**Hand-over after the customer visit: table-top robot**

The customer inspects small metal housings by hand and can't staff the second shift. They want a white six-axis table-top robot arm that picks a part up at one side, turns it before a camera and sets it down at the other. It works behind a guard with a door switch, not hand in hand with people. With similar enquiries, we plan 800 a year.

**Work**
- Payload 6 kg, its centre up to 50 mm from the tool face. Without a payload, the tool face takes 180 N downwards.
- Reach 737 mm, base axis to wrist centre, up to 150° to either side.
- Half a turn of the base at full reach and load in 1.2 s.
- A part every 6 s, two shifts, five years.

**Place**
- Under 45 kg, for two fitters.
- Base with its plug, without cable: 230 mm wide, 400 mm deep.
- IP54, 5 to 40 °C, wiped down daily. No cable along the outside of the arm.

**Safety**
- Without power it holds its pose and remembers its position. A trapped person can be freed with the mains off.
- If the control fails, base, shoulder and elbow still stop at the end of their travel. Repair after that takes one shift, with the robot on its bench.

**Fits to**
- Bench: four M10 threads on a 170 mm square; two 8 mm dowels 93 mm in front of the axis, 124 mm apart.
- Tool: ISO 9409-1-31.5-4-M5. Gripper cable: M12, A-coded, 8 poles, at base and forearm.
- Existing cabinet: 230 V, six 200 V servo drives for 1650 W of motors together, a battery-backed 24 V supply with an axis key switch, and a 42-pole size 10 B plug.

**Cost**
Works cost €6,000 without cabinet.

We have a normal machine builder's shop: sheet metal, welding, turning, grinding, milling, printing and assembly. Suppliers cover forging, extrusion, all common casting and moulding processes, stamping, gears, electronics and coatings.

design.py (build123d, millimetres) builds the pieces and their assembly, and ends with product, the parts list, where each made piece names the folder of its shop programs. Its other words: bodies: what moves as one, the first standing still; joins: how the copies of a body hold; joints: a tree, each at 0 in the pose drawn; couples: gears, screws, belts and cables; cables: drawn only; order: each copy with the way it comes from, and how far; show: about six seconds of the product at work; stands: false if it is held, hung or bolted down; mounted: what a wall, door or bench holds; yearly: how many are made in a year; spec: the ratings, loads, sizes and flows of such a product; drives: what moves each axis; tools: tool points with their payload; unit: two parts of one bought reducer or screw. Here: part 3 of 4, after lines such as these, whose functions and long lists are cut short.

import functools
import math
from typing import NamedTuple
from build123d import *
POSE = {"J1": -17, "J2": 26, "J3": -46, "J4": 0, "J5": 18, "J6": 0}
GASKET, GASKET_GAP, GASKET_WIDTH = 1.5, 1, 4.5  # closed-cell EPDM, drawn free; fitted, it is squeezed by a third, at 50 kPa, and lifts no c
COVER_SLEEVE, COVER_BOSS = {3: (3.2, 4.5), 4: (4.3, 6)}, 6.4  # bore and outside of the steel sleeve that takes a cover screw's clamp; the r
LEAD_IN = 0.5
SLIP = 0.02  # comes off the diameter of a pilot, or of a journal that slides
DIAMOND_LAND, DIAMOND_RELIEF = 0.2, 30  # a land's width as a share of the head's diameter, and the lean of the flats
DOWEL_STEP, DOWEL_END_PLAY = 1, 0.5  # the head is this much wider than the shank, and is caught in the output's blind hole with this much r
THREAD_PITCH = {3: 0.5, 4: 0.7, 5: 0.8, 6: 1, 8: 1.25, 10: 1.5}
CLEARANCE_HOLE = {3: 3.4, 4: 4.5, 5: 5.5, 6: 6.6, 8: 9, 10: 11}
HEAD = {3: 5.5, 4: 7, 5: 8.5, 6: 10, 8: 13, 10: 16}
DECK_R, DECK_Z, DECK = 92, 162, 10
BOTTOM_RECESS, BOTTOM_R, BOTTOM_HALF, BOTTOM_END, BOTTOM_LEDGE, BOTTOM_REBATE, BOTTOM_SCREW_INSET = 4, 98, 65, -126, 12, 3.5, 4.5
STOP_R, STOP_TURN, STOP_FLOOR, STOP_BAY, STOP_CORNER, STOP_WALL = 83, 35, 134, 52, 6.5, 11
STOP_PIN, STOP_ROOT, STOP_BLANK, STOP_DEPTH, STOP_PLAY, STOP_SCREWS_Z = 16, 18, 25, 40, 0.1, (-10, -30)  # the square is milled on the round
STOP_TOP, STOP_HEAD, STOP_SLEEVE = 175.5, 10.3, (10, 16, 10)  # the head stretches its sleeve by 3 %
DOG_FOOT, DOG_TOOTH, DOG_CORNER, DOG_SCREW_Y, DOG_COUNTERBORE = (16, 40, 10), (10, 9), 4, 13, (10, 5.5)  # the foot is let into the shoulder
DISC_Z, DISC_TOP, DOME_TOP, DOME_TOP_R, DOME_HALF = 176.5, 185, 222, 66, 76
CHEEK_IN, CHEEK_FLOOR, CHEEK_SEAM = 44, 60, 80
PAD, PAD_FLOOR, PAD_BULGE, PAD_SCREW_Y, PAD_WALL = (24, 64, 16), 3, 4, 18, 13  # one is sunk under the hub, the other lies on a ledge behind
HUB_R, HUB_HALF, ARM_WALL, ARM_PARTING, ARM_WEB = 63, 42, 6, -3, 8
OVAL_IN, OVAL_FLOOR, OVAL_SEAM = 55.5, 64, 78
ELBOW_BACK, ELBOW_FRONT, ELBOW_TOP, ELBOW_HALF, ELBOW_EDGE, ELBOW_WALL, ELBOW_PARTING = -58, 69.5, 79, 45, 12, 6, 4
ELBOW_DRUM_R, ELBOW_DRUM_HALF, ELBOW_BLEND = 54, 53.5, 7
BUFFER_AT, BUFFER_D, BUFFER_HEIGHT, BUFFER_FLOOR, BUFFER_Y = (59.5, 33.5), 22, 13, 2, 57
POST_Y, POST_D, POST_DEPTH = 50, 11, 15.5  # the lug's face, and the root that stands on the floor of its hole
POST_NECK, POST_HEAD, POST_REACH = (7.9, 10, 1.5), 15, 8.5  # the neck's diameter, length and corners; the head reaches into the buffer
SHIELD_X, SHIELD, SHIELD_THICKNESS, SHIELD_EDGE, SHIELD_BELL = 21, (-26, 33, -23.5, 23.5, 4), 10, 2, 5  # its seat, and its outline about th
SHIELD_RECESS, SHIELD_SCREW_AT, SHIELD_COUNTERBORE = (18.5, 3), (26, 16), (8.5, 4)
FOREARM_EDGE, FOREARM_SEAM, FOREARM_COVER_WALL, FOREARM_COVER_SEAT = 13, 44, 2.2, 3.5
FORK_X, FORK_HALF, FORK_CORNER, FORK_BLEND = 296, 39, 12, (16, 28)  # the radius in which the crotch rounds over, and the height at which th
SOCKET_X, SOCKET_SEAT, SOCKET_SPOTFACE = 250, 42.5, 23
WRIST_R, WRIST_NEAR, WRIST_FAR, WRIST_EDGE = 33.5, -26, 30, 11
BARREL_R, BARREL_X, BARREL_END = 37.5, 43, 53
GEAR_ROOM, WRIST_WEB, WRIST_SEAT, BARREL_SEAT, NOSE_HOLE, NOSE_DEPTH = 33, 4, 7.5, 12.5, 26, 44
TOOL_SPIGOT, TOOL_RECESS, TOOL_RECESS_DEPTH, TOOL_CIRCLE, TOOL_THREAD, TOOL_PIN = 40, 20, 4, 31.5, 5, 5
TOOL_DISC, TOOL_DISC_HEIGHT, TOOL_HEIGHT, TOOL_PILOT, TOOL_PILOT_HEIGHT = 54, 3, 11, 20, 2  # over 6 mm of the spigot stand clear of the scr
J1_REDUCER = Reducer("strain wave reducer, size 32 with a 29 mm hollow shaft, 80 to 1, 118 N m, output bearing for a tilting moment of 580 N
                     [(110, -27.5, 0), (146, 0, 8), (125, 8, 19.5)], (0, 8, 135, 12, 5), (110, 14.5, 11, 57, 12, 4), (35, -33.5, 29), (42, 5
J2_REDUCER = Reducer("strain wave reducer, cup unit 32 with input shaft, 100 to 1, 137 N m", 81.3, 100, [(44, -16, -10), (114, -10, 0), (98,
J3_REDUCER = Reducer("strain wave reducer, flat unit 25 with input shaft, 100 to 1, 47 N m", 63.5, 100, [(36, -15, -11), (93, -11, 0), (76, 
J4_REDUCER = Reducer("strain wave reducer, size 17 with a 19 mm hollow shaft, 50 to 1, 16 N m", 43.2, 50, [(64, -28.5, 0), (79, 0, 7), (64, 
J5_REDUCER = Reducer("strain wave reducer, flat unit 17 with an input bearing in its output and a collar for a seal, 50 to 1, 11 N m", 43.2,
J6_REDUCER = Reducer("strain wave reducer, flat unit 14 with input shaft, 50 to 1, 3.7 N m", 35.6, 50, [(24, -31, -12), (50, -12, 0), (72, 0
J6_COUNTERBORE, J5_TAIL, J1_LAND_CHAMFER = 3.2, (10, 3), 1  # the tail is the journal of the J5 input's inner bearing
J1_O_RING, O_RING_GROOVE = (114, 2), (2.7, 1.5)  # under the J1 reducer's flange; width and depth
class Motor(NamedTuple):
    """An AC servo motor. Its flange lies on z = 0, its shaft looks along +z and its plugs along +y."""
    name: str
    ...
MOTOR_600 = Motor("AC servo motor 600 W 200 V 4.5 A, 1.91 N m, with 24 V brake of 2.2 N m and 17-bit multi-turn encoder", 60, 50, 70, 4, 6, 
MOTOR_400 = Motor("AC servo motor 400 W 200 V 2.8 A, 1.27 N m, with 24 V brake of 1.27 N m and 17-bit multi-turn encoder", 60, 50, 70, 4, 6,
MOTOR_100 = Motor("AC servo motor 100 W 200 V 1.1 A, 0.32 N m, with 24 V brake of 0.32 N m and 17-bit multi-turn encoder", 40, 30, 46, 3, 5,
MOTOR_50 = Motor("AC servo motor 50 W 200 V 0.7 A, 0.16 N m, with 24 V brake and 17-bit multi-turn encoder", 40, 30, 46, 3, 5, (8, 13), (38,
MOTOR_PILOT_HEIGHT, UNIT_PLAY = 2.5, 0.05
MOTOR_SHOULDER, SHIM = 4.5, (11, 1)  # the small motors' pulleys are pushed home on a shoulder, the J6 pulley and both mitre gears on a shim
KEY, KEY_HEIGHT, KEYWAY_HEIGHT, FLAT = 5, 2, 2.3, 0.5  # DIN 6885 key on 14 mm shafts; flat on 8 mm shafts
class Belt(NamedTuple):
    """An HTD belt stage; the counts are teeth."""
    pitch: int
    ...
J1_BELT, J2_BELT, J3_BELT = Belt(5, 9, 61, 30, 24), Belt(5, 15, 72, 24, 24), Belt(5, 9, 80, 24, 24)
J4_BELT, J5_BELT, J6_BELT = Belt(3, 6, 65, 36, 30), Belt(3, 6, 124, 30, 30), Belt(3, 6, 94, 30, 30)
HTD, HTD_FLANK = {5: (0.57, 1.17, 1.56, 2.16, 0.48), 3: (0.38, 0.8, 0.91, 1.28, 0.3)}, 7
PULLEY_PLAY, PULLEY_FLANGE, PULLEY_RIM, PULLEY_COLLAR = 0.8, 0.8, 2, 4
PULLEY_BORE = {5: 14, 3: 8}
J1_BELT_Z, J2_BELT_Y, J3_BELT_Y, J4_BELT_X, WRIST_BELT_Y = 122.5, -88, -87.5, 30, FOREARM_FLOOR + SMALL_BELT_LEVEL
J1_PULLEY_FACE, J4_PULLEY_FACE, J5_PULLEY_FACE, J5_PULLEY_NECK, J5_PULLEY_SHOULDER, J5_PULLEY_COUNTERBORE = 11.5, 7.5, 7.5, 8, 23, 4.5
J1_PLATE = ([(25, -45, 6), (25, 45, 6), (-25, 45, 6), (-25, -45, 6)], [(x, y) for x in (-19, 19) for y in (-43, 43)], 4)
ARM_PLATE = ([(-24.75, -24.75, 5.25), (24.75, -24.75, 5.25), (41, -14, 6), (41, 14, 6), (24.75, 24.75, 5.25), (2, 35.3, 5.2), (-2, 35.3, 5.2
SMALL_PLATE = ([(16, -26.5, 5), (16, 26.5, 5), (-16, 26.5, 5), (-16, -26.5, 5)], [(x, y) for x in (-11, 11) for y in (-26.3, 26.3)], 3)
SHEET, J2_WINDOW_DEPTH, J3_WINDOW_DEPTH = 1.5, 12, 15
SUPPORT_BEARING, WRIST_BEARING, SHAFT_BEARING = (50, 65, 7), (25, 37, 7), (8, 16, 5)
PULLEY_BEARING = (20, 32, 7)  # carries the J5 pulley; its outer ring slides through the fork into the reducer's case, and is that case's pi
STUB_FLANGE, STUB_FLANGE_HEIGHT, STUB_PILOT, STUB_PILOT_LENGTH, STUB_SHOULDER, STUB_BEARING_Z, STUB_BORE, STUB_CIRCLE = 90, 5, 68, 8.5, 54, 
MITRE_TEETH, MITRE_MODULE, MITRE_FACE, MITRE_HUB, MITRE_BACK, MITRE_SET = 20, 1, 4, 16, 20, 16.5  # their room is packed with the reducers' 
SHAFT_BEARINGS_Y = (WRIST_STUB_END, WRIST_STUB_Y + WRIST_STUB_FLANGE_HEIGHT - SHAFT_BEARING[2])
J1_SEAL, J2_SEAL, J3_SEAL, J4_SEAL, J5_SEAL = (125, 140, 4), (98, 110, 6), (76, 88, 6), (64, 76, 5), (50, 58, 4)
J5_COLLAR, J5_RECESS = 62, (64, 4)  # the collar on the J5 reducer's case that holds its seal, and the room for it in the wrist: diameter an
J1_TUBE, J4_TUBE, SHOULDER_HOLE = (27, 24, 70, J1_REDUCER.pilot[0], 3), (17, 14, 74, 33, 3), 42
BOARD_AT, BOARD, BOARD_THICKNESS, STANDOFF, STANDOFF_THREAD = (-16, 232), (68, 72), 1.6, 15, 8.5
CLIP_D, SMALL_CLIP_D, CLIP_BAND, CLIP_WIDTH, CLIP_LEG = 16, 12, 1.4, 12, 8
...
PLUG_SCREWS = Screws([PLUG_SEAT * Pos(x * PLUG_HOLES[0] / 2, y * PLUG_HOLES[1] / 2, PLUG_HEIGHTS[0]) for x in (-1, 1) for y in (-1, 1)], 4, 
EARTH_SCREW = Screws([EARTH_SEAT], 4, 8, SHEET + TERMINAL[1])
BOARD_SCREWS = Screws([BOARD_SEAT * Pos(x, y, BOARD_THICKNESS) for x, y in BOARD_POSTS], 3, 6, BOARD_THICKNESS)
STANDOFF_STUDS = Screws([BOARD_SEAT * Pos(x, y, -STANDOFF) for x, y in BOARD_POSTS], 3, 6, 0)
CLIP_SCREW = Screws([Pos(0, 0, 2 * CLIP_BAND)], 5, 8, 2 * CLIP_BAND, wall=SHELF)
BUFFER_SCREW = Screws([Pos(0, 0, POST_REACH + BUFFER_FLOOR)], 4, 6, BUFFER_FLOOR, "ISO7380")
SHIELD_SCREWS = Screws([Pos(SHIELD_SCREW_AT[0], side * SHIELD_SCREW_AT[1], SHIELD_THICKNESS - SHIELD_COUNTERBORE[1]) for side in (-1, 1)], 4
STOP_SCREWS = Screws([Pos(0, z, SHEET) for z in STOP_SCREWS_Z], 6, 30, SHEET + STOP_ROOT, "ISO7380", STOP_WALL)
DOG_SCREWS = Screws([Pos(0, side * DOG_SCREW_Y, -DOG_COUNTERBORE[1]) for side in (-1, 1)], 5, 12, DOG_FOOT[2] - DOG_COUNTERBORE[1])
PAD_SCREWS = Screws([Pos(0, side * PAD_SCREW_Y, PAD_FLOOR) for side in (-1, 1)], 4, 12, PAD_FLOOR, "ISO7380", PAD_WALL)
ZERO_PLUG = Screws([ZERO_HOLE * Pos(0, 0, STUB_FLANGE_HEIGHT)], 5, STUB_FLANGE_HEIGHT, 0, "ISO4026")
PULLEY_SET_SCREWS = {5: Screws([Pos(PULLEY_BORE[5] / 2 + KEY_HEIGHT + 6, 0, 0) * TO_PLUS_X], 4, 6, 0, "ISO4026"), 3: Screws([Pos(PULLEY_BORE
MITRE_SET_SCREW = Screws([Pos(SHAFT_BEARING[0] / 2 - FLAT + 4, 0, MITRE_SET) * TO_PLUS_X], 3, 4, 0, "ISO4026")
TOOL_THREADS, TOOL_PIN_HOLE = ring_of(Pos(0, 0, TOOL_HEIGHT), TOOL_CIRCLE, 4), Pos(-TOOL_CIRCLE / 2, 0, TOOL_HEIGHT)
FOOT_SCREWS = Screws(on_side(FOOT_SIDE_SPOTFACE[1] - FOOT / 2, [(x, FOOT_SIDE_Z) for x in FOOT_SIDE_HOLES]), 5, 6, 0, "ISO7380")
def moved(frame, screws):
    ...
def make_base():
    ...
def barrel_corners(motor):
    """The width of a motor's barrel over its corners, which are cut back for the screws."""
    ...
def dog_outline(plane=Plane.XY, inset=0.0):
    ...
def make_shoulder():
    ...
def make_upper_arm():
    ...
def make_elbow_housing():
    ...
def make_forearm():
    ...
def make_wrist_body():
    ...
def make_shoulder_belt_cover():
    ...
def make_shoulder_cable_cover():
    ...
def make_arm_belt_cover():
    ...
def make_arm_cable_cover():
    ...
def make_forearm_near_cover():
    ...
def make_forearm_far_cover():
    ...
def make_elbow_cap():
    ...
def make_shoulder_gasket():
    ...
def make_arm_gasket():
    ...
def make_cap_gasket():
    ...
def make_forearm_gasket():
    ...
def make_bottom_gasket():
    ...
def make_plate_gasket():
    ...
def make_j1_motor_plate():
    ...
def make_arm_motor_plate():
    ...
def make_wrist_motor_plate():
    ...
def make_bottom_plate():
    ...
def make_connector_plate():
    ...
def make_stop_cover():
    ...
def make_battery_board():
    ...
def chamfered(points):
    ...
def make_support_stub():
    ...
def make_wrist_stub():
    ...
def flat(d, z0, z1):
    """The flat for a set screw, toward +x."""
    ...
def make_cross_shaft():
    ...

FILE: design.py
def tool_flange_section():
    pilot, spigot, floor = (TOOL_PILOT - SLIP) / 2, (TOOL_SPIGOT - SLIP) / 2, TOOL_HEIGHT - TOOL_RECESS_DEPTH
    return chamfered([(0, -TOOL_PILOT_HEIGHT), (pilot, -TOOL_PILOT_HEIGHT, LEAD_IN), (pilot, 0), (TOOL_DISC / 2, 0), (TOOL_DISC / 2, TOOL_DISC_HEIGHT, 0.3), (spigot, TOOL_DISC_HEIGHT),
                      (spigot, TOOL_HEIGHT, LEAD_IN), (TOOL_RECESS / 2, TOOL_HEIGHT, LEAD_IN), (TOOL_RECESS / 2, floor), (0, floor)])


def make_tool_flange():
    with BuildPart() as flange:
        revolve(half_section(tool_flange_section()), Axis.Z)
        drill(TOOL_THREADS, TOOL_THREAD, TOOL_HEIGHT)
        drill([TOOL_PIN_HOLE], TOOL_PIN, TOOL_HEIGHT)
        drill_for(moved(TOOL_SEAT.inverse(), J6_OUTPUT_SCREWS))
        drill([TOOL_SEAT.inverse() * DOWEL_HOLES[5]], tight(J6_REDUCER.dowel[0]), TOOL_DISC_HEIGHT)
    return flange.part


def buffer_post_section():
    """Before its neck is cut. The buffer's rim lies on z = 0."""
    root, head, foot = (POST_D - SLIP) / 2, POST_HEAD / 2, POST_Y - BUFFER_Y
    return chamfered([(0, foot - POST_DEPTH), (root, foot - POST_DEPTH, LEAD_IN), (root, foot + POST_NECK[1]), (head, foot + POST_NECK[1], LEAD_IN), (head, POST_REACH, LEAD_IN), (0, POST_REACH)])


def make_buffer_post():
    (neck, length, corner), foot = POST_NECK, POST_Y - BUFFER_Y
    with BuildPart() as post:
        revolve(half_section(buffer_post_section()), Axis.Z)
        revolve(outline(oblong(neck / 2, POST_HEAD, foot, foot + length, corner), Plane.XZ), Axis.Z, mode=Mode.SUBTRACT)
        tap_for(BUFFER_SCREW)
    return post.part


def stop_pin_section():
    """The top of its root lies on z = 0."""
    r, blank, head, top = STOP_PIN / 2, STOP_BLANK / 2, STOP_HEAD / 2, STOP_TOP - STOP_FLOOR
    return chamfered([(0, -STOP_DEPTH), (blank, -STOP_DEPTH, 1), (blank, 0), (r, 0, 0.8), (r, top - STOP_SLEEVE[2]), (head, top - STOP_SLEEVE[2]), (head, top, LEAD_IN), (0, top)])


def make_stop_pin():
    with BuildPart() as pin:
        revolve(half_section(stop_pin_section()), Axis.Z)
        Box(STOP_ROOT, STOP_ROOT - STOP_PLAY, 4 * STOP_DEPTH, mode=Mode.INTERSECT)
        drill_for(moved(STOP_FACE, STOP_SCREWS))
    return pin.part


def make_stop_dog():
    """The face of the foot from which the tooth stands lies on z = 0."""
    with BuildPart() as dog:
        extrude(dog_outline(inset=0.05), DOG_FOOT[2], dir=(0, 0, -1))
        Box(DOG_FOOT[0] - 0.1, *DOG_TOOTH, align=UP)
        drill(DOG_SCREWS.places, DOG_COUNTERBORE[0], 0, above=DOG_COUNTERBORE[1])
        drill_for(DOG_SCREWS)
    return dog.part


def cable_tube_section(tube):
    """The flange lies on z = 0; both mouths are flared for the cables."""
    outside, inside, length, flange, thickness = tube
    end, rim = thickness - length, (flange - 0.1) / 2
    return chamfered([(inside / 2, end, 0.7), (outside / 2, end, 0.3), (outside / 2, 0), (rim, 0), (rim, thickness, LEAD_IN), (inside / 2, thickness, 2.5)])


def make_j1_cable_tube():
    with BuildPart() as tube:
        revolve(half_section(cable_tube_section(J1_TUBE)), Axis.Z)
    return tube.part


def make_j4_cable_tube():
    with BuildPart() as tube:
        revolve(half_section(cable_tube_section(J4_TUBE)), Axis.Z)
    return tube.part


def make_j4_belt_shield():
    """Its seat lies on z = 0, the bell looks along +z."""
    with BuildPart() as shield:
        extrude(outline(oblong(*SHIELD)), SHIELD_THICKNESS, dir=(0, 0, 1))
        fillet(shield.faces().sort_by(Axis.Z)[-1].edges(), SHIELD_EDGE)
        drill([Pos(0, 0, SHIELD_THICKNESS)], J4_TUBE[1], SHIELD_THICKNESS)
        fillet(shield.faces().sort_by(Axis.Z)[-1].inner_wires()[0].edges(), SHIELD_BELL)
        drill([OVER], *SHIELD_RECESS)
        drill(SHIELD_SCREWS.places, SHIELD_COUNTERBORE[0], 0, above=SHIELD_COUNTERBORE[1])
        drill_for(SHIELD_SCREWS)
    return shield.part


def tip_radius(belt, teeth):
    return belt.radius(teeth) - HTD[belt.pitch][0]


def groove_side(belt, teeth, away=0.0):
    """One side of a groove that lies on x, or of a path so far away from it: the centres of its root and its tip radius,
    then its floor, both ends of its flank, and the start of the land."""
    (_, _, root, depth, corner), tip = HTD[belt.pitch], tip_radius(belt, teeth)
    along, across = Vector(1, 0).rotate(Axis.Z, HTD_FLANK), Vector(0, 1).rotate(Axis.Z, HTD_FLANK)
    low = Vector(tip - depth + root, 0)
    beside = low + across * (root + corner)
    high = beside + along * (math.sqrt((tip - corner) ** 2 - beside.dot(across) ** 2) - beside.dot(along))
    return low, high, low - Vector(root - away, 0), low + across * (root - away), high - across * (corner + away), high.normalized() * (tip + away)


def grooves(belt, teeth, z0, z1):
    _, _, floor, foot, top, land = groove_side(belt, teeth)
    pitch, other = 360 / teeth, lambda point: Vector(point.X, -point.Y)
    flank = [Edge.make_line(foot, top), Edge.make_tangent_arc(top, top - foot, land)]
    tooth = [*(edge.mirror(Plane.XZ) for edge in flank), Edge.make_three_point_arc(other(foot), floor, foot), *flank,
             Edge.make_three_point_arc(land, Vector(land.length, 0).rotate(Axis.Z, pitch / 2), other(land).rotate(Axis.Z, pitch))]
    with BuildSketch(Plane.XY.offset(z0), mode=Mode.PRIVATE) as sketch:
        Circle(land.length + 1)
        add(Face(Wire([edge.rotate(Axis.Z, k * pitch) for k in range(teeth) for edge in tooth])), mode=Mode.SUBTRACT)
    extrude(sketch.sketch, z1 - z0, mode=Mode.SUBTRACT)


def hollow_pulley_section(reducer, belt, face):
    """It lies on the end of the reducer's input at z = 0; its collar is the pilot, and guides the belt."""
    tip, pilot, bore_r = tip_radius(belt, belt.driven), reducer.end[0] / 2, reducer.shaft[2] / 2
    return chamfered([(bore_r, -face, 0.3), (tip, -face), (tip, 0), (tip + PULLEY_RIM, 0), (tip + PULLEY_RIM, PULLEY_COLLAR, 0.3), (pilot, PULLEY_COLLAR, LEAD_IN), (pilot, 0), (bore_r, 0)])


def make_j1_pulley():
    with BuildPart() as pulley:
        revolve(half_section(hollow_pulley_section(J1_REDUCER, J1_BELT, J1_PULLEY_FACE)), Axis.Z)
        grooves(J1_BELT, J1_BELT.driven, -J1_PULLEY_FACE, 0)
        drill_for(J1_PULLEY_SCREWS)
    return pulley.part


def make_j4_pulley():
    with BuildPart() as pulley:
        revolve(half_section(hollow_pulley_section(J4_REDUCER, J4_BELT, J4_PULLEY_FACE)), Axis.Z)
        grooves(J4_BELT, J4_BELT.driven, -J4_PULLEY_FACE, 0)
        drill_for(J4_PULLEY_SCREWS)
    return pulley.part


def j5_pulley_section():
    tip, end, pilot = tip_radius(J5_BELT, J5_BELT.driven), -J5_PULLEY_NECK - J5_PULLEY_FACE, (J5_REDUCER.shaft[2] - SLIP) / 2
    floor, recess, journal, shoulder = end + J5_PULLEY_COUNTERBORE, J5_REDUCER.end[0] / 2, PULLEY_BEARING[0] / 2, J5_PULLEY_SHOULDER / 2
    return chamfered([(0, floor), (recess, floor), (recess, end, 0.3), (tip, end), (tip, -J5_PULLEY_NECK), (shoulder, -J5_PULLEY_NECK), (shoulder, -PULLEY_BEARING[2]),
                      (journal, -PULLEY_BEARING[2]), (journal, 0, 0.3), (pilot, 0), (pilot, 3, LEAD_IN), (0, 3)])


def make_j5_pulley():
    with BuildPart() as pulley:
        revolve(half_section(j5_pulley_section()), Axis.Z)
        grooves(J5_BELT, J5_BELT.driven, -J5_PULLEY_NECK - J5_PULLEY_FACE, -J5_PULLEY_NECK)
        drill_for(J5_PULLEY_SCREWS)
    return pulley.part


# ================================================================ bought: reducers
def reducer_levels(reducer):
    """The mouth of the flexspline, the foot of the output's bearing ring, and the top of the case."""
    top = reducer.case[-1][2]
    return min(z0 for d, z0, _ in reducer.case if d > reducer.teeth) + 3, min(reducer.output[1] - reducer.output[2], top - 6), top


def output_outline(reducer, play=0.0):
    mouth, foot, top = reducer_levels(reducer)
    cup, ring, top = reducer.teeth / 2 + play, reducer.output[0] / 2 + play, min(top, reducer.output[1])
    return [(cup, mouth - play), (cup, foot - play), (ring, foot - play), (ring, top - 5.5 - play), (ring + 1.2, top - 5.5 - play), (ring + 1.2, top - 3.5 + play), (ring, top - 3.5 + play)]


def make_reducer_case(reducer):
    low, high, circle, count, size = reducer.flange
    mouth, _, top = reducer_levels(reducer)
    shaft, bottom = reducer.shaft[0] / 2 + UNIT_PLAY, reducer.case[0][1]
    holes, inside = ring_of(Pos(0, 0, high), circle, count), output_outline(reducer, UNIT_PLAY)
    with BuildPart() as case:
        revolve(half_section(stepped(reducer.case)), Axis.Z)
        revolve(half_section([(0, bottom), (shaft, bottom), (shaft, mouth - UNIT_PLAY), *inside, (inside[-1][0], top), (0, top)]), Axis.Z, mode=Mode.SUBTRACT)
        drill(holes, size if reducer is J5_REDUCER else CLEARANCE_HOLE[size], high - low)
        if reducer is J1_REDUCER:
            chamfer(case.edges().group_by(Axis.Z)[-1].sort_by(SortBy.RADIUS)[-1], J1_LAND_CHAMFER)
            revolve(half_section(stepped([(sum(J1_O_RING) + O_RING_GROOVE[0], 0, O_RING_GROOVE[1])], sum(J1_O_RING) - O_RING_GROOVE[0])), Axis.Z, mode=Mode.SUBTRACT)
        if reducer is J5_REDUCER:
            bore(OVER, [(PULLEY_BEARING[1], reducer.shaft[1]), (PULLEY_BEARING[1] - 4, mouth)])
            revolve(half_section(stepped([(J5_COLLAR, top, top + J5_SEAL[2])], J5_SEAL[1])), Axis.Z)
        if reducer is J6_REDUCER:
            drill(holes, HEAD[size] + 0.5, J6_COUNTERBORE)
    return case.part


def make_reducer_output(reducer):
    d, face, thickness, circle, count, size = reducer.output
    mouth, cup = reducer_levels(reducer)[0], reducer.teeth / 2 - 0.8
    through = reducer.shaft[2] / 2 if reducer.shaft[2] > 10 else 0
    with BuildPart() as output:
        revolve(half_section([(through, face - thickness), (cup, face - thickness), (cup, mouth), *output_outline(reducer), (d / 2, face - LEAD_IN), (d / 2 - LEAD_IN, face), (through, face)]), Axis.Z)
        if reducer.pilot:
            r, top = (reducer.pilot[0] - SLIP) / 2, face + reducer.pilot[1]
            revolve(half_section(chamfered([(through, face), (r, face), (r, top, LEAD_IN), (through, top)])), Axis.Z)
        drill(ring_of(Pos(0, 0, face), circle, count), size, thickness - 1.5)
        bore(dowel_hole(Pos(), reducer) * OVER, [(reducer.dowel[0] + DOWEL_STEP, reducer.dowel[1] / 2 + DOWEL_END_PLAY)])
        if reducer is J5_REDUCER:
            drill([Pos(0, 0, face - thickness) * OVER], J5_TAIL[0] + 2 * UNIT_PLAY, J5_TAIL[1])
        if reducer is J6_REDUCER:
            drill([Pos(0, 0, face)], TOOL_PILOT, TOOL_PILOT_HEIGHT + 0.5)
    return output.part


def key(d, z0, z1):
    """The parallel key in a 14 mm shaft, toward +x."""
    with BuildSketch(Plane.YZ.offset(d / 2 - 1), mode=Mode.PRIVATE) as sketch:
        with Locations((0, (z0 + z1) / 2)):
            SlotOverall(z1 - z0, KEY, rotation=90)
    extrude(sketch.sketch, KEY_HEIGHT + 1)


def make_reducer_input(reducer):
    d, end, hollow = reducer.shaft
    mouth, top = reducer_levels(reducer)[0], reducer.output[1] - reducer.output[2] - UNIT_PLAY
    generator = (reducer.teeth - 1.6 - 2 * UNIT_PLAY, mouth, min(mouth + 10, top - 1))
    with BuildPart() as shaft:
        revolve(half_section(stepped([(d, end, mouth), generator, (d, generator[2], top)], hollow)), Axis.Z)
        if reducer.end:
            revolve(half_section(stepped([(reducer.end[0], end, end + reducer.end[1])], hollow)), Axis.Z)
            drill(ring_of(Pos(0, 0, end) * OVER, *reducer.end[2:]), 3, reducer.end[1])
        elif d == 14:
            key(d, end + 1, reducer.case[0][1] - 1)
        else:  # the mitre gear's shim lies against a collar
            seat = MITRE_BACK + SHIM[1] - BARREL_END
            revolve(half_section(stepped([(SHIM[0], seat, reducer.case[0][1] - 0.2)])), Axis.Z)
            flat(d, end, seat - SHIM[1])
        if reducer is J5_REDUCER:
            revolve(half_section(stepped([(J5_TAIL[0], top, top + J5_TAIL[1])], hollow)), Axis.Z)
    return shaft.part


# ================================================================ bought: motors
def motor_barrel(motor, z0, z1, bore_d):
    """A length of the housing, with its corners cut back for the screws."""
    with BuildSketch(Plane.XY.offset(z0), mode=Mode.PRIVATE) as sketch:
        Rectangle(motor.square, motor.square)
        Rectangle(barrel_corners(motor), barrel_corners(motor), rotation=45, mode=Mode.INTERSECT)
        Circle(bore_d / 2, mode=Mode.SUBTRACT)
    extrude(sketch.sketch, z1 - z0)


def motor_sockets(motor):
    """Where the power and brake cable, and the encoder cable, plug in: sunk, so that the plugs pass the motor's window with it."""
    return [Pos(side * motor.square / 7, 0.3 * motor.square + 2, -motor.lengths[0] - motor.lengths[1] / 2) * TO_PLUS_Y for side in (-1, 1)]


def make_motor_stator(motor):
    length, journal = motor.lengths[0], motor.shaft[0] + 2 * UNIT_PLAY
    with BuildPart() as stator:
        with BuildSketch():
            RectangleRounded(motor.square, motor.square, (motor.square - motor.circle / math.sqrt(2)) / 2)
        extrude(amount=-motor.flange)
        Cylinder(motor.pilot / 2, MOTOR_PILOT_HEIGHT, align=UP)
        motor_barrel(motor, -length, -motor.flange, journal)
        drill([Pos(0, 0, MOTOR_PILOT_HEIGHT)], journal, length)
        drill([Pos(0, 0, -10 + UNIT_PLAY)], motor.square / 2 + 1, length - 16 + 2 * UNIT_PLAY)
        drill(ring_of(Pos(), motor.circle, 4), CLEARANCE_HOLE[motor.thread], motor.flange)
    return stator.part


def make_motor_rotor(motor):
    (d, reach), (stator, brake, _) = motor.shaft, motor.lengths
    disc, tail = -stator - brake / 2, -stator - brake
    steps = [(0.6 * motor.square, tail - 8, tail - 7), (d, tail - 7, disc - 1.5), (0.4 * motor.square, disc - 1.5, disc + 1.5), (d, disc + 1.5, 6 - stator), (motor.square / 2, 6 - stator, -10), (d, -10, reach)]
    with BuildPart() as rotor:  # code disc, brake disc, magnets, shaft
        revolve(half_section(stepped(steps)), Axis.Z)
        chamfer(rotor.edges().group_by(Axis.Z)[-1], LEAD_IN)
        if d == 14:
            key(d, 5, reach - 1)
        else:
            revolve(half_section(stepped([(SHIM[0], MOTOR_PILOT_HEIGHT + 0.5, MOTOR_SHOULDER)])), Axis.Z)
            flat(d, MOTOR_SHOULDER + 0.5, reach)
    return rotor.part


def make_motor_brake(motor):
    stator, length, _ = motor.lengths
    notch, socket = motor.square / 5, motor.square / 4
    with BuildPart() as brake:
        motor_barrel(motor, -stator - length, -stator, motor.shaft[0] + 1)
        drill([Pos(0, 0, -stator - length / 2 + 2)], 0.4 * motor.square + 1, 4)
        with Locations((0, motor.square / 2, -stator - length / 2)):
            Box(motor.square, 2 * notch, length - 6, mode=Mode.SUBTRACT)
        with Locations(*motor_sockets(motor)):  # keyed sockets
            Box(socket, socket, 2, align=DOWN)
            Box(socket - 2, socket - 2, 1.5, align=DOWN, mode=Mode.SUBTRACT)
            with Locations((0, socket / 2 - 1.5, 0)):
                Box(1.5, 1.5, 1.5, align=DOWN)
    return brake.part


def make_motor_encoder(motor):
    tail, length = -sum(motor.lengths), motor.lengths[2]
    with BuildPart() as encoder:
        revolve(half_section(chamfered([(0, tail), (0.46 * motor.square, tail, 2), (0.46 * motor.square, tail + length), (0.38 * motor.square, tail + length), (0.38 * motor.square, tail + 10), (0, tail + 10)])), Axis.Z)
    return encoder.part


# ================================================================ bought: belts, pulleys, gears, bearings, seals
def make_belt(belt):
    """The driven pulley turns about z at the origin, the motor's at x = span."""
    land, back, root, depth, _ = HTD[belt.pitch]
    big, small, span = belt.radius(belt.driven), belt.radius(belt.driver), belt.span
    slant = math.asin((big - small) / span)
    wrap, run, length = big * (math.pi / 2 + slant), span * math.cos(slant), belt.teeth * belt.pitch

    def at(s, out):
        side, s = (1, s) if s <= length / 2 else (-1, length - s)
        turn = math.pi - s / big if s < wrap else math.pi / 2 - slant if s < wrap + run else (length / 2 - s) / small
        share = min(max((s - wrap) / run, 0), 1)
        r = big + share * (small - big) + out
        return share * span + r * math.cos(turn), side * r * math.sin(turn), -belt.width / 2

    half = root - 0.06
    teeth = [(at((s - half) % length, -land), at(s, 0.15 - land - depth), at(s + half, -land)) for s in range(0, length, belt.pitch)]
    inside = Wire([edge for tooth, following in zip(teeth, [*teeth[1:], teeth[0]]) for edge in (Edge.make_three_point_arc(*tooth), Edge.make_line(tooth[2], following[0]))])
    with BuildPart() as loop:
        extrude(outline([(0, 0, big + back), (span, 0, small + back)], Plane.XY.offset(-belt.width / 2)), belt.width, dir=(0, 0, 1))
        extrude(Face(inside), belt.width, dir=(0, 0, 1), mode=Mode.SUBTRACT)
    return loop.part


def make_pulley(belt, rim=PULLEY_RIM):
    """Its middle is the origin. The motor's pulley has flanges; the driven one has none, so that the belt slides on."""
    tip, half, screw = tip_radius(belt, belt.driver), (belt.width + PULLEY_PLAY) / 2, PULLEY_SET_SCREWS[belt.pitch]
    shaft, end = PULLEY_BORE[belt.pitch], half + PULLEY_FLANGE
    with BuildPart() as pulley:
        revolve(half_section(stepped([(2 * tip, -end, end)], shaft)), Axis.Z)
        grooves(belt, belt.driver, -end, end)
        for z in (-end, half) if rim else ():
            revolve(half_section(stepped([(2 * (tip + rim), z, z + PULLEY_FLANGE)], shaft)), Axis.Z)
        drill([Pos(tip, 0, 0) * TO_PLUS_X], screw.size, tip)
        if shaft == 14:
            Box(shaft / 2 + KEYWAY_HEIGHT, KEY, 4 * half, align=(Align.MIN, Align.CENTER, Align.CENTER), mode=Mode.SUBTRACT)
    return pulley.part


def make_mitre_gear():
    """The pitch cone's apex is the origin; a tooth and the set screw point along +x."""
    m, pitch_r = MITRE_MODULE, MITRE_TEETH * MITRE_MODULE / 2
    cone = pitch_r * math.sqrt(2)
    base, toe = cone * math.cos(math.radians(20)), 1 - MITRE_FACE / cone
    involute = lambda r: math.tan(math.acos(base / r)) - math.acos(base / r) if r > base else 0
    flank = [(r * math.cos(a) - cone, r * math.sin(a)) for r in (cone - 1.6 * m, cone - 0.3 * m, cone + m) for a in [(math.pi * m / 2 - 0.08) / (2 * cone) + involute(cone) - involute(r)]]
    back_cone = lambda up, across, share=1.0: Vector(pitch_r + up / math.sqrt(2), across, pitch_r - up / math.sqrt(2)) * share
    ends = []
    for share in (1, toe):
        left, right = ([back_cone(up, side * across, share) for up, across in flank] for side in (1, -1))
        ends.append(Wire([Edge.make_three_point_arc(*left), Edge.make_line(left[2], right[2]), Edge.make_three_point_arc(*right[::-1]), Edge.make_line(right[0], left[0])]))
    heel, nose, rim = back_cone(-1.25 * m, 0), back_cone(-1.25 * m, 0, toe), back_cone(-2.8 * m, 0)
    bore_r = SHAFT_BEARING[0] / 2
    with BuildPart() as gear:
        revolve(half_section([(bore_r, nose.Z), (nose.X, nose.Z), (heel.X, heel.Z), (MITRE_HUB / 2, rim.Z), (MITRE_HUB / 2, MITRE_BACK), (bore_r, MITRE_BACK)]), Axis.Z)
        with PolarLocations(0, MITRE_TEETH):
            add(Solid.make_loft(ends, True))
        drill([Pos(MITRE_HUB / 2, 0, MITRE_SET) * TO_PLUS_X], MITRE_SET_SCREW.size, MITRE_HUB / 2)
    return gear.part


def make_ring(inside, outside, height):
    with BuildPart() as ring:
        Cylinder(outside / 2, height, align=UP)
        Cylinder(inside / 2, height, align=UP, mode=Mode.SUBTRACT)
    return ring.part


def raceway(bearing, play=0.0):
    """The inner ring's outside, with the groove in which the balls hold the two rings together."""
    d, outside, width = bearing
    land, depth = d / 2 + 0.16 * (outside - d) + play, 0.04 * (outside - d)
    return [(land, 0.3 * width + play), (land - depth, 0.3 * width + depth + play), (land - depth, 0.7 * width - depth - play), (land, 0.7 * width - play)]


def make_inner_ring(bearing):
    (d, _, width), groove = bearing, raceway(bearing)
    with BuildPart() as ring:
        revolve(half_section(chamfered([(d / 2, 0, 0.2), (groove[0][0], 0, 0.2), *groove, (groove[0][0], width, 0.2), (d / 2, width, 0.2)])), Axis.Z)
    return ring.part


def make_outer_ring(bearing):
    """With its balls and seals."""
    (d, outside, width), balls = bearing, raceway(bearing, UNIT_PLAY)
    inner, land = balls[0][0], outside / 2 - 0.16 * (outside - d)
    with BuildPart() as ring:
        revolve(half_section(chamfered([(inner, 0.3), (land, 0.3), (land, 0), (outside / 2, 0, 0.2), (outside / 2, width, 0.2), (land, width), (land, width - 0.3), (inner, width - 0.3), *balls[::-1]])), Axis.Z)
    return ring.part


def make_lip_seal(seal):
    """The air side lies on z = 0."""
    (r, outside), w = (d / 2 for d in seal[:2]), seal[2]
    lip = r + min(2.4, 0.45 * (outside - r))
    with BuildPart() as ring:
        revolve(half_section([(r + 1.5, 0), (outside, 0), (outside, w - 0.5), (outside - 0.5, w), (outside - 1.5, w), (outside - 1.5, 1.2), (lip, 1.2), (lip, 0.8 * w), (r + 1, 0.8 * w), (r, 0.5 * w)]), Axis.Z)
    return ring.part


# ================================================================ bought: fittings and fasteners
def make_o_ring(bore_d, cord):
    with BuildPart() as ring:
        Torus((bore_d + cord) / 2, cord / 2)
    return ring.part


def make_buffer():
    with BuildPart() as buffer:
        Cylinder(BUFFER_D / 2, BUFFER_HEIGHT, align=UP)
        fillet(buffer.edges().group_by(Axis.Z)[-1], 4)
        drill([OVER], POST_HEAD, POST_REACH)
        drill(BUFFER_SCREW.places, 2 * BUFFER_SCREW.size, 0, above=BUFFER_HEIGHT)
        drill_for(BUFFER_SCREW)
    return buffer.part


def make_buffer_pad():
    with BuildPart() as pad:
        with BuildSketch():
            RectangleRounded(*PAD[:2], 3)
        extrude(amount=PAD[2])
        fillet(pad.edges().group_by(Axis.Z)[-1], 1)
        drill(PAD_SCREWS.places, 2 * PAD_SCREWS.size, 0, above=PAD[2])
        drill_for(PAD_SCREWS)
    return pad.part


def make_sleeve(screws):
    return make_ring(*COVER_SLEEVE[screws.size], screws.grip)


def make_blanking_plug(d):
    """Two barbed fins, drawn bent back as they sit, take up the play of a cast hole."""
    r = d / 2
    fins = [point for z in (-4.5, -2.5) for point in ((r - 1.5, z), (r + 0.2, z + 1.2), (r + 0.2, z + 1.6), (r - 1.5, z + 1.1))]
    with BuildPart() as plug:
        revolve(half_section(chamfered([(0, 0), (r - 3.5, 0), (r - 3.5, -4.5), *fins, (r - 1.5, 0), (r + 2, 0), (r + 2, 1.2, 0.6), (0, 1.2)])), Axis.Z)
    return plug.part


def make_cable_clip(d):
    """The screw stands at the origin, the cables run along y."""
    r, reach = d / 2 + CLIP_BAND, d / 2 + CLIP_LEG
    with BuildPart() as clip:
        with BuildSketch(Plane.XZ):
            with Locations((-6, 0)):
                Rectangle(reach + 6, 2 * CLIP_BAND, align=Align.MIN)
            with Locations((reach, r)):
                Circle(r)
                Circle(d / 2, mode=Mode.SUBTRACT)
        extrude(amount=CLIP_WIDTH / 2, both=True)
        drill(CLIP_SCREW.places, 5.3, 2 * CLIP_BAND)
    return clip.part


def make_coupling():
    """Plug and socket, mated. The screw stands at the origin, the cables run along y."""
    width, length, height = COUPLING
    with BuildPart() as coupling:
        with Locations((-6, 0, 0)):
            Box(COUPLING_REACH, CLIP_WIDTH, 2 * CLIP_BAND, align=(Align.MIN, Align.CENTER, Align.MIN))
        with Locations((COUPLING_REACH, 0, 0)):
            Box(width, 0.6 * length, height, align=UP)
        with Locations((COUPLING_REACH, 0, height / 2)):
            Box(width - 2, length, height - 2)
        with Locations((COUPLING_REACH, length / 5, height - 1)):  # latch
            Box(6, length / 2, 2.5, align=UP)
        drill(CLIP_SCREW.places, 5.3, 2 * CLIP_BAND)
    return coupling.part


def make_base_socket():
    flange, height, _ = PLUG_HEIGHTS
    with BuildPart() as housing:
        with BuildSketch():
            RectangleRounded(PLUG[0], PLUG_FLANGE_LENGTH, 5)
            with GridLocations(*PLUG_HOLES, 2, 2):
                Circle(CLEARANCE_HOLE[4] / 2, mode=Mode.SUBTRACT)
        extrude(amount=flange)
        with BuildSketch():
            RectangleRounded(*PLUG, 4)
        extrude(amount=height)
        with BuildSketch():  # the insert with its contacts
            RectangleRounded(PLUG_CUTOUT[0] - 1, PLUG_CUTOUT[1] - 1, 2)
        extrude(amount=-PLUG_INSERT)
        with BuildSketch(Plane.XY.offset(height)):
            RectangleRounded(*PLUG_CUTOUT, 2)
        extrude(amount=-8, mode=Mode.SUBTRACT)
        with Locations(*((side * (PLUG[0] / 2 + 1.5), 0, height - 7) for side in (-1, 1))):  # locking levers
            Box(3, 46, 12)
    return housing.part


def make_cable_hood():
    _, low, high = PLUG_HEIGHTS
    with BuildPart() as hood:
        loft([outline(oblong(-PLUG[0] / 2, PLUG[0] / 2, -half, half, 4), Plane.XY.offset(z)) for z, half in ((low, PLUG[1] / 2), (low + 18, PLUG[1] / 2), (high, PLUG[1] / 2 - 12))], ruled=True)
        with BuildSketch(Plane.XY.offset(low)):
            RectangleRounded(PLUG_CUTOUT[0] - 0.2, PLUG_CUTOUT[1] - 0.2, 2)
        extrude(amount=-7.5)
        with BuildSketch(Plane.XY.offset(high)):  # M25 gland
            RegularPolygon(GLAND[0] / 2, 6, major_radius=False)
        extrude(amount=GLAND[1] / 2)
        with Locations((0, 0, high)):
            Cylinder(GLAND[0] / 2 - 1, GLAND[1], align=UP)
    return hood.part

def make_user_socket():
    (flange, height), r, header, end = SOCKET_FLANGE, SOCKET_THREAD / 2, SOCKET_HEADER[0] / 2, -SOCKET_TAIL - SOCKET_HEADER[1]
    with BuildPart() as socket:
        revolve(half_section(chamfered([(0, end), (header, end), (header, -SOCKET_TAIL), (r, -SOCKET_TAIL), (r, 0), (flange / 2, 0), (flange / 2, height, 0.4),
                                        (SOCKET_MATE / 2, height), (SOCKET_MATE / 2, height - 9), (4.2, height - 9), (4.2, height - 0.5), (0, height - 0.5)])), Axis.Z)
    return socket.part


def make_user_plug():
    with BuildPart() as plug:
        Cylinder(USER_PLUG[0] / 2, USER_PLUG[1], align=DOWN)
        drill([Pos()], *SOCKET_HEADER)
    return plug.part


def make_socket_cap():
    d, height = SOCKET_CAP
    with BuildPart() as cap:
        revolve(half_section(chamfered([(0, 0), (4.5, 0), (4.5, -6), (SOCKET_MATE / 2, -6), (SOCKET_MATE / 2, 0), (d / 2, 0), (d / 2, height, 1), (0, height)])), Axis.Z)
        with PolarLocations(d / 2 + 1, 8):
            Cylinder(2, height, align=UP, mode=Mode.SUBTRACT)
    return cap.part


def make_release_button():
    cap, height = BUTTON_CAP
    with BuildPart() as button:
        revolve(half_section(stepped([(6, -BUTTON_TAIL, 4 - BUTTON_TAIL), (BUTTON_THREAD, 4 - BUTTON_TAIL, 0), (BUTTON_GUARD[1], 0, height - 1), (cap, height - 1, height)])), Axis.Z)
        add(make_ring(*BUTTON_GUARD))
    return button.part


def make_earth_terminal():
    d, thickness, length = TERMINAL
    with BuildPart() as terminal:
        with BuildSketch():
            Circle(d / 2)
            Rectangle(8, 3.4, align=(Align.MIN, Align.CENTER))
            Circle(2.15, mode=Mode.SUBTRACT)
        extrude(amount=thickness)
        with Locations(Pos(7, 0, 2.4) * TO_PLUS_X):
            Cylinder(2.4, length - 7, align=UP)
    return terminal.part


def make_nut(thread, across, height):
    with BuildPart() as nut:
        with BuildSketch():
            RegularPolygon(across / 2, 6, major_radius=False)
            Circle(thread / 2, mode=Mode.SUBTRACT)
        extrude(amount=height)
    return nut.part


def make_lock_nut():
    with BuildPart() as nut:
        add(make_nut(4, 7, 3.2))
        revolve(half_section([(2, 3.2), (3.3, 3.2), (3.3, 4.5), (2.8, 5), (2, 5)]), Axis.Z)  # the collar with its nylon ring
    return nut.part


def make_standoff():
    with BuildPart() as standoff:
        with BuildSketch():
            RegularPolygon(5.5 / 2, 6, major_radius=False)
        extrude(amount=STANDOFF)
        Cylinder(STANDOFF_STUDS.size / 2, STANDOFF_STUDS.length, align=DOWN)
        drill([Pos(0, 0, STANDOFF)], BOARD_SCREWS.size, 6)
    return standoff.part


def make_dowel(d, length):
    """A diamond pin. Its round shank stands on z = 0; its head is relieved along x, and bears on two lands."""
    r, head, half = d / 2, (d + DOWEL_STEP - SLIP) / 2, length / 2
    land = DIAMOND_LAND * head
    with BuildPart() as dowel:
        revolve(half_section(chamfered([(0, 0), (r, 0, d / 10), (r, half), (head, half), (head, length, d / 10), (0, length)])), Axis.Z)
        with BuildSketch(Plane.XY.offset(half)):
            with Locations(Pos(land, math.sqrt(head**2 - land**2)) * Rot(0, 0, DIAMOND_RELIEF)):
                Rectangle(r, 2 * d, align=(Align.MIN, Align.CENTER))
            mirror(about=Plane.XZ)
            mirror(about=Plane.YZ)
        extrude(amount=half, dir=(0, 0, 1), mode=Mode.SUBTRACT)
    return dowel.part


@functools.cache
def make_screw(standard, d, length):
    r, tip = d / 2, 0.6 * THREAD_PITCH[d]
    head = {"ISO4762": [(r, 0), (HEAD[d] / 2, 0), (HEAD[d] / 2, 0.9 * d), (HEAD[d] / 2 - 0.1 * d, d)], "ISO7380": [(r, 0), (0.95 * d, 0), (0.95 * d, 0.1 * d), (0.72 * d, 0.39 * d), (0.4 * d, 0.55 * d)],
            "ISO10642": [(r, -0.62 * d), (1.12 * d, 0)], "ISO4026": [(r, 0)]}[standard]
    top, key_size = head[-1][1], {"ISO4762": 0.8, "ISO4026": 0.5}.get(standard, 0.64) * d
    with BuildPart() as screw:
        revolve(half_section([(0, -length), (r - tip, -length), (r, tip - length), *head, (0, top)]), Axis.Z)
        with BuildSketch(Plane.XY.offset(top)):
            RegularPolygon(round(2 * key_size) / 4, 6, major_radius=False)
        extrude(amount=-0.4 * d, mode=Mode.SUBTRACT)
    return screw.part


ON_BASE = Location()
ON_SHOULDER = Rot(0, 0, POSE["J1"])
ON_ARM = ON_SHOULDER * J2_AXIS * Rot(0, POSE["J2"], 0)
ON_ELBOW = ON_ARM * J3_AXIS * Rot(0, -POSE["J3"], 0)
ON_FOREARM = ON_ELBOW * J4_AXIS * Rot(POSE["J4"], 0, 0)
ON_WRIST = ON_FOREARM * J5_AXIS * Rot(0, POSE["J5"], 0)
LINKS = {"base": ON_BASE, "shoulder": ON_SHOULDER, "upper arm": ON_ARM, "elbow": ON_ELBOW, "forearm": ON_FOREARM, "wrist": ON_WRIST}


class Stage(NamedTuple):
    """A motor and its belt. seat: on the driven shaft; level: the belt's middle along it; turn: points the motor's sockets."""
    seat: Location
    mount: Location
    motor: Motor
    belt: Belt
    level: float
    turn: float

    @property
    def shaft(self):
        along, toward = self.seat.z_axis.direction, self.mount.position - self.seat.position
        return Plane(self.seat.position, x_dir=toward - along * toward.dot(along), z_dir=along).location

    @property
    def driven(self):
        return self.shaft * Pos(0, 0, self.level)

    @property
    def driver(self):
        return self.driven * Pos(self.belt.span, 0, 0) * Rot(0, 0, self.belt.teeth % 2 * 180 / self.belt.driver)

    @property
    def rotor(self):
        return Plane(self.mount.position, x_dir=self.driver.x_axis.direction, z_dir=self.mount.z_axis.direction).location

    @property
    def stator(self):
        return self.mount * Rot(0, 0, self.turn)


J1 = Stage(J1_SEAT, J1_MOTOR, MOTOR_400, J1_BELT, J1_BELT_Z - DECK_Z, -90)
J2 = Stage(ON_SHOULDER * J2_AXIS * J2_SEAT, ON_SHOULDER * J2_MOTOR, MOTOR_600, J2_BELT, J2_BELT_Y + CHEEK_FLOOR, 180)
J3 = Stage(ON_ARM * J3_AXIS * J3_SEAT, ON_ARM * J3_MOTOR, MOTOR_400, J3_BELT, J3_BELT_Y + OVAL_FLOOR, 90)
J4 = Stage(ON_ELBOW * J4_AXIS * J4_SEAT, ON_ELBOW * J4_MOTOR, MOTOR_100, J4_BELT, J4_BELT_X - ELBOW_FRONT, 90)
J5 = Stage(ON_FOREARM * J5_AXIS * J5_SEAT, ON_FOREARM * J5_MOTOR, MOTOR_100, J5_BELT, FORK_HALF - WRIST_BELT_Y, 90)
J6 = Stage(ON_FOREARM * WRIST_STUB, ON_FOREARM * J6_MOTOR, MOTOR_50, J6_BELT, WRIST_BELT_Y, -90)  # its sockets face the hole in the fork
STAGES = [J1, J2, J3, J4, J5, J6]
REDUCERS = [J1_REDUCER, J2_REDUCER, J3_REDUCER, J4_REDUCER, J5_REDUCER, J6_REDUCER]
MESH = Rot(0, 0, 180 / MITRE_TEETH + POSE["J5"])
J6_INPUT, MITRE_GEARS = ON_WRIST * J6_SEAT * MESH, [J6.shaft, ON_WRIST * TO_PLUS_X * MESH]
J1_PULLEY, J4_PULLEY, J5_PULLEY = (stage.shaft * Pos(0, 0, reducer.shaft[1]) for stage, reducer in ((J1, J1_REDUCER), (J4, J4_REDUCER), (J5, J5_REDUCER)))
STUBS = [ON_SHOULDER * J2_STUB, ON_ARM * J3_STUB]
SUPPORTS = [stub * Pos(0, 0, STUB_BEARING_Z - SUPPORT_BEARING[2]) for stub in STUBS]
WRIST_SUPPORT = J6.seat * Pos(0, 0, WRIST_FAR - WRIST_SEAT)
PULLEY_SUPPORT = J5_PULLEY * Pos(0, 0, -PULLEY_BEARING[2])
SHIMS = [J6.seat * Pos(0, 0, MITRE_BACK), ON_WRIST * TO_PLUS_X * Pos(0, 0, MITRE_BACK), J6.seat * Pos(0, 0, SHAFT_BEARINGS_Y[1] + SHAFT_BEARING[2])]
DOWELS = [frame * hole * Pos(0, 0, -reducer.dowel[1] / 2) for frame, hole, reducer in zip((ON_SHOULDER, ON_ARM, ON_ELBOW, ON_FOREARM, ON_WRIST, ON_WRIST), DOWEL_HOLES, REDUCERS)]
PADS, BUFFERS = [ON_SHOULDER * seat for seat in PAD_SEATS], [ON_ELBOW * seat for seat in BUFFER_SEATS]
CLIPS = [BASE_CLIP, ON_SHOULDER * SHOULDER_CLIP, ON_ARM * ARM_CLIP, ON_ELBOW * ELBOW_CLIP, ON_FOREARM * FOREARM_CLIP, ON_SHOULDER * LEAD_CLIP, ON_ARM * COUPLING_SEAT]
USER_SOCKETS = [REAR_WALL * USER_SEAT, ON_FOREARM * Pos(SOCKET_X, 0, SOCKET_SEAT)]
BEHIND_PLATE = Pos(0, 0, -SHEET) * OVER


def together(frames, screws):
    return screws._replace(places=[frame * place for frame in frames for place in screws.places])


def both_sides(frame, groups):
    return groups[0]._replace(places=[frame * place for screws in groups for place in screws.places])


# Screws are set with medium threadlocker, which also seals the threads that go through a wall; nuts have a nylon ring.
# The covers' screws go in dry, since threadlocker cracks ABS: they are drawn tight on their steel sleeves.
# The fixed seats of reducers and stubs are closed with flange sealant, but for the J1 reducer's case, which has an O-ring.
SCREWS = {
    "J1 case screw": J1_CASE_SCREWS,
    "J1 output screw": moved(ON_SHOULDER, J1_OUTPUT_SCREWS),
    "J2 case screw": moved(ON_SHOULDER, J2_CASE_SCREWS),
    "J2 output screw": moved(ON_ARM, J2_OUTPUT_SCREWS),
    "J3 case screw": moved(ON_ARM, J3_CASE_SCREWS),
    "J3 output screw": moved(ON_ELBOW, J3_OUTPUT_SCREWS),
    "J4 case screw": moved(ON_ELBOW, J4_CASE_SCREWS),
    "J4 output screw": moved(ON_FOREARM, J4_OUTPUT_SCREWS),
    "J5 case screw": moved(ON_FOREARM, J5_CASE_SCREWS),
    "J5 output screw": moved(ON_WRIST, J5_OUTPUT_SCREWS),
    "J6 case screw": moved(ON_WRIST, J6_CASE_SCREWS),
    "J6 output screw": moved(ON_WRIST, J6_OUTPUT_SCREWS),
    "J1 pulley screw": moved(J1_PULLEY, J1_PULLEY_SCREWS),
    "J4 pulley screw": moved(J4_PULLEY, J4_PULLEY_SCREWS),
    "J5 pulley screw": moved(J5_PULLEY, J5_PULLEY_SCREWS),
    "J1 plate screw": J1_PLATE_SCREWS,
    "J2 plate screw": moved(ON_SHOULDER, J2_PLATE_SCREWS),
    "J3 plate screw": moved(ON_ARM, J3_PLATE_SCREWS),
    "J4 plate screw": moved(ON_ELBOW, J4_PLATE_SCREWS),
    "J5 plate screw": moved(ON_FOREARM, J5_PLATE_SCREWS),
    "J6 plate screw": moved(ON_FOREARM, J6_PLATE_SCREWS),
    "J1 motor screw": motor_screws(J1.mount, MOTOR_400, J1_PLATE),
    "Large motor screw": together([J2.mount, J3.mount], motor_screws(Pos(), MOTOR_400, ARM_PLATE)),
    "Small motor screw": together([stage.mount for stage in (J4, J5, J6)], motor_screws(Pos(), MOTOR_100, SMALL_PLATE)),
    "Large set screw": together([J1.driver, J2.driver, J3.driver, J2.driven, J3.driven], PULLEY_SET_SCREWS[5]),
    "Small set screw": together([J4.driver, J5.driver, J6.driver, J6.driven], PULLEY_SET_SCREWS[3]),
    "Gear set screw": together(MITRE_GEARS, MITRE_SET_SCREW),
    "Stub screw": together(STUBS, STUB_SCREWS),
    "Wrist stub screw": moved(J6.seat, WRIST_STUB_SCREWS),
    "Shoulder cover screw": both_sides(ON_SHOULDER, SHOULDER_SCREWS),
    "Arm cover screw": both_sides(ON_ARM, ARM_SCREWS),
    "Forearm cover screw": both_sides(ON_FOREARM, FOREARM_SCREWS),
    "Cap screw": moved(ON_ELBOW, ELBOW_SCREWS),
    "Bottom screw": BOTTOM_SCREWS,
    "Foot screw": FOOT_SCREWS,
    "Connector plate screw": moved(REAR_WALL, REAR_SCREWS),
    "Base socket screw": moved(REAR_WALL, PLUG_SCREWS),
    "Earth screw": moved(REAR_WALL, EARTH_SCREW),
    "Board screw": moved(ON_SHOULDER, BOARD_SCREWS),
    "Clip screw": together(CLIPS, CLIP_SCREW),
    "Buffer screw": together(BUFFERS, BUFFER_SCREW),
    "Shield screw": moved(ON_ELBOW * SHIELD_SEAT, SHIELD_SCREWS),
    "Stop screw": moved(STOP_COVER_SEAT, STOP_SCREWS),
    "Pad screw": together(PADS, PAD_SCREWS),
    "Dog screw": moved(ON_SHOULDER * DOG_SEAT, DOG_SCREWS),
    "Zero hole screw": together(STUBS, ZERO_PLUG),
}


def fitted(name):
    screws = SCREWS[name]
    return [place * make_screw(screws.standard, screws.size, screws.length) for place in screws.places]


def seams(frame, y):
    """The places of a gasket, near and far."""
    return [frame * side_plane(level).location for level in (-y, y + GASKET)]


if __name__ == "__main__":
    assembly = Compound(children=[
        ON_BASE * make_base(),  # Base-1
        ON_SHOULDER * make_shoulder(),  # Shoulder-1
        ON_ARM * make_upper_arm(),  # Upper arm-1
        ON_ELBOW * make_elbow_housing(),  # Elbow housing-1
        ON_FOREARM * make_forearm(),  # Forearm-1
        ON_WRIST * make_wrist_body(),  # Wrist body-1
        ON_WRIST * TOOL_SEAT * make_tool_flange(),  # Tool flange-1
        ON_SHOULDER * make_shoulder_belt_cover(),  # Shoulder belt cover-1
        ON_SHOULDER * make_shoulder_cable_cover(),  # Shoulder cable cover-1
        ON_ARM * make_arm_belt_cover(),  # Arm belt cover-1
        ON_ARM * make_arm_cable_cover(),  # Arm cable cover-1
        ON_ELBOW * make_elbow_cap(),  # Elbow cap-1
        ON_FOREARM * make_forearm_near_cover(),  # Forearm near cover-1
        ON_FOREARM * make_forearm_far_cover(),  # Forearm far cover-1
        *[place * make_shoulder_gasket() for place in seams(ON_SHOULDER, CHEEK_SEAM)],  # Shoulder gasket
        *[place * make_arm_gasket() for place in seams(ON_ARM, OVAL_SEAM)],  # Arm gasket
        *[place * make_forearm_gasket() for place in seams(ON_FOREARM, FOREARM_SEAM)],  # Forearm gasket
        ON_ELBOW * Plane.YZ.offset(ELBOW_BACK - GASKET).location * make_cap_gasket(),  # Cap gasket-1
        Pos(0, 0, BOTTOM_RECESS - SHEET) * make_bottom_plate(),  # Bottom plate-1
        Pos(0, 0, BOTTOM_RECESS + GASKET_GAP - GASKET) * make_bottom_gasket(),  # Bottom gasket-1
        REAR_WALL * Pos(0, 0, -GASKET_GAP) * make_plate_gasket(),  # Plate gasket-1
        REAR_WALL * make_connector_plate(),  # Connector plate-1
        ON_SHOULDER * BOARD_SEAT * make_battery_board(),  # Battery board-1
        J1.mount * make_j1_motor_plate(),  # J1 motor plate-1
        *[place * make_arm_motor_plate() for place in (ON_SHOULDER * J2_PLATE_SEAT, J3.mount)],  # Arm motor plate
        *[stage.mount * make_wrist_motor_plate() for stage in (J4, J5, J6)],  # Wrist motor plate
        *[place * make_support_stub() for place in STUBS],  # Support stub
        J6.seat * make_wrist_stub(),  # Wrist stub-1
        J6.shaft * make_cross_shaft(),  # Cross shaft-1
        J1_PULLEY * make_j1_pulley(),  # J1 pulley-1
        J4_PULLEY * make_j4_pulley(),  # J4 pulley-1
        J5_PULLEY * make_j5_pulley(),  # J5 pulley-1
        Pos(0, 0, J1_FACE + J1_REDUCER.pilot[1]) * make_j1_cable_tube(),  # J1 cable tube-1
        J4.seat * Pos(0, 0, J4_REDUCER.output[1]) * make_j4_cable_tube(),  # J4 cable tube-1
        ON_ELBOW * SHIELD_SEAT * make_j4_belt_shield(),  # J4 belt shield-1
        *[place * make_buffer_post() for place in BUFFERS],  # Buffer post
        STOP_SEAT * make_stop_pin(),  # Stop pin-1
        STOP_COVER_SEAT * make_stop_cover(),  # Stop cover-1
        ON_SHOULDER * DOG_SEAT * make_stop_dog(),  # Stop dog-1
        J1.seat * make_reducer_case(J1_REDUCER),  # J1 reducer case-1
        ON_SHOULDER * J1_SEAT * make_reducer_output(J1_REDUCER),  # J1 reducer output-1
        J1.shaft * make_reducer_input(J1_REDUCER),  # J1 reducer input-1
        J2.seat * make_reducer_case(J2_REDUCER),  # J2 reducer case-1
        ON_ARM * J2_SEAT * make_reducer_output(J2_REDUCER),  # J2 reducer output-1
        J2.shaft * make_reducer_input(J2_REDUCER),  # J2 reducer input-1
        J3.seat * make_reducer_case(J3_REDUCER),  # J3 reducer case-1
        ON_ELBOW * J3_SEAT * make_reducer_output(J3_REDUCER),  # J3 reducer output-1
        J3.shaft * make_reducer_input(J3_REDUCER),  # J3 reducer input-1
        J4.seat * make_reducer_case(J4_REDUCER),  # J4 reducer case-1
        ON_FOREARM * J4_SEAT * make_reducer_output(J4_REDUCER),  # J4 reducer output-1
        J4.shaft * make_reducer_input(J4_REDUCER),  # J4 reducer input-1
        J5.seat * make_reducer_case(J5_REDUCER),  # J5 reducer case-1
        ON_WRIST * J5_SEAT * make_reducer_output(J5_REDUCER),  # J5 reducer output-1
        J5.shaft * make_reducer_input(J5_REDUCER),  # J5 reducer input-1
        ON_WRIST * J6_SEAT * make_reducer_case(J6_REDUCER),  # J6 reducer case-1
        ON_WRIST * J6_SEAT * make_reducer_output(J6_REDUCER),  # J6 reducer output-1
        J6_INPUT * make_reducer_input(J6_REDUCER),  # J6 reducer input-1
        J2.stator * make_motor_stator(MOTOR_600),  # 600 W stator-1
        J2.rotor * make_motor_rotor(MOTOR_600),  # 600 W rotor-1
        J2.stator * make_motor_brake(MOTOR_600),  # 600 W brake-1
        J2.stator * make_motor_encoder(MOTOR_600),  # 600 W encoder-1
        *[stage.stator * make_motor_stator(MOTOR_400) for stage in (J1, J3)],  # 400 W stator
        *[stage.rotor * make_motor_rotor(MOTOR_400) for stage in (J1, J3)],  # 400 W rotor
        *[stage.stator * make_motor_brake(MOTOR_400) for stage in (J1, J3)],  # 400 W brake
        *[stage.stator * make_motor_encoder(MOTOR_400) for stage in (J1, J3)],  # 400 W encoder
        *[stage.stator * make_motor_stator(MOTOR_100) for stage in (J4, J5)],  # 100 W stator
        *[stage.rotor * make_motor_rotor(MOTOR_100) for stage in (J4, J5)],  # 100 W rotor
        *[stage.stator * make_motor_brake(MOTOR_100) for stage in (J4, J5)],  # 100 W brake
        *[stage.stator * make_motor_encoder(MOTOR_100) for stage in (J4, J5)],  # 100 W encoder
        J6.stator * make_motor_stator(MOTOR_50),  # 50 W stator-1
        J6.rotor * make_motor_rotor(MOTOR_50),  # 50 W rotor-1
        J6.stator * make_motor_brake(MOTOR_50),  # 50 W brake-1
        J6.stator * make_motor_encoder(MOTOR_50),  # 50 W encoder-1
        J1.driven * make_belt(J1_BELT),  # J1 belt-1
        J2.driven * make_belt(J2_BELT),  # J2 belt-1
        J3.driven * make_belt(J3_BELT),  # J3 belt-1
        J4.driven * make_belt(J4_BELT),  # J4 belt-1
        J5.driven * make_belt(J5_BELT),  # J5 belt-1
        J6.driven * make_belt(J6_BELT),  # J6 belt-1
        J2.driver * make_pulley(J2_BELT),  # Wide pulley-1
        *[stage.driver * make_pulley(J3_BELT) for stage in (J1, J3)],  # Narrow pulley
        *[stage.driver * make_pulley(J6_BELT) for stage in (J4, J5, J6)],  # Small pulley
        J2.driven * make_pulley(J2_BELT, 0),  # J2 pulley-1
        J3.driven * make_pulley(J3_BELT, 0),  # J3 pulley-1
        J6.driven * make_pulley(J6_BELT, 0),  # J6 pulley-1
        *[place * make_mitre_gear() for place in MITRE_GEARS],  # Mitre gear
        *[place * make_inner_ring(SUPPORT_BEARING) for place in SUPPORTS],  # Support bearing inner ring
        *[place * make_outer_ring(SUPPORT_BEARING) for place in SUPPORTS],  # Support bearing outer ring
        WRIST_SUPPORT * make_inner_ring(WRIST_BEARING),  # Wrist bearing inner ring-1
        WRIST_SUPPORT * make_outer_ring(WRIST_BEARING),  # Wrist bearing outer ring-1
        *[J6.seat * Pos(0, 0, y) * make_inner_ring(SHAFT_BEARING) for y in SHAFT_BEARINGS_Y],  # Shaft bearing inner ring
        *[J6.seat * Pos(0, 0, y) * make_outer_ring(SHAFT_BEARING) for y in SHAFT_BEARINGS_Y],  # Shaft bearing outer ring
        PULLEY_SUPPORT * make_inner_ring(PULLEY_BEARING),  # Pulley bearing inner ring-1
        PULLEY_SUPPORT * make_outer_ring(PULLEY_BEARING),  # Pulley bearing outer ring-1
        *[place * make_ring(SHAFT_BEARING[0] + 0.1, *SHIM) for place in SHIMS],  # Gear shim
        J1.seat * Pos(0, 0, O_RING_GROOVE[1] / 2) * make_o_ring(*J1_O_RING),  # J1 O-ring-1
        Pos(0, 0, DISC_Z) * make_lip_seal(J1_SEAL),  # J1 seal-1
        ON_ARM * Pos(0, -HUB_HALF, 0) * TO_PLUS_Y * make_lip_seal(J2_SEAL),  # J2 seal-1
        ON_ELBOW * Pos(0, 1 - ELBOW_DRUM_HALF, 0) * TO_PLUS_Y * make_lip_seal(J3_SEAL),  # J3 seal-1
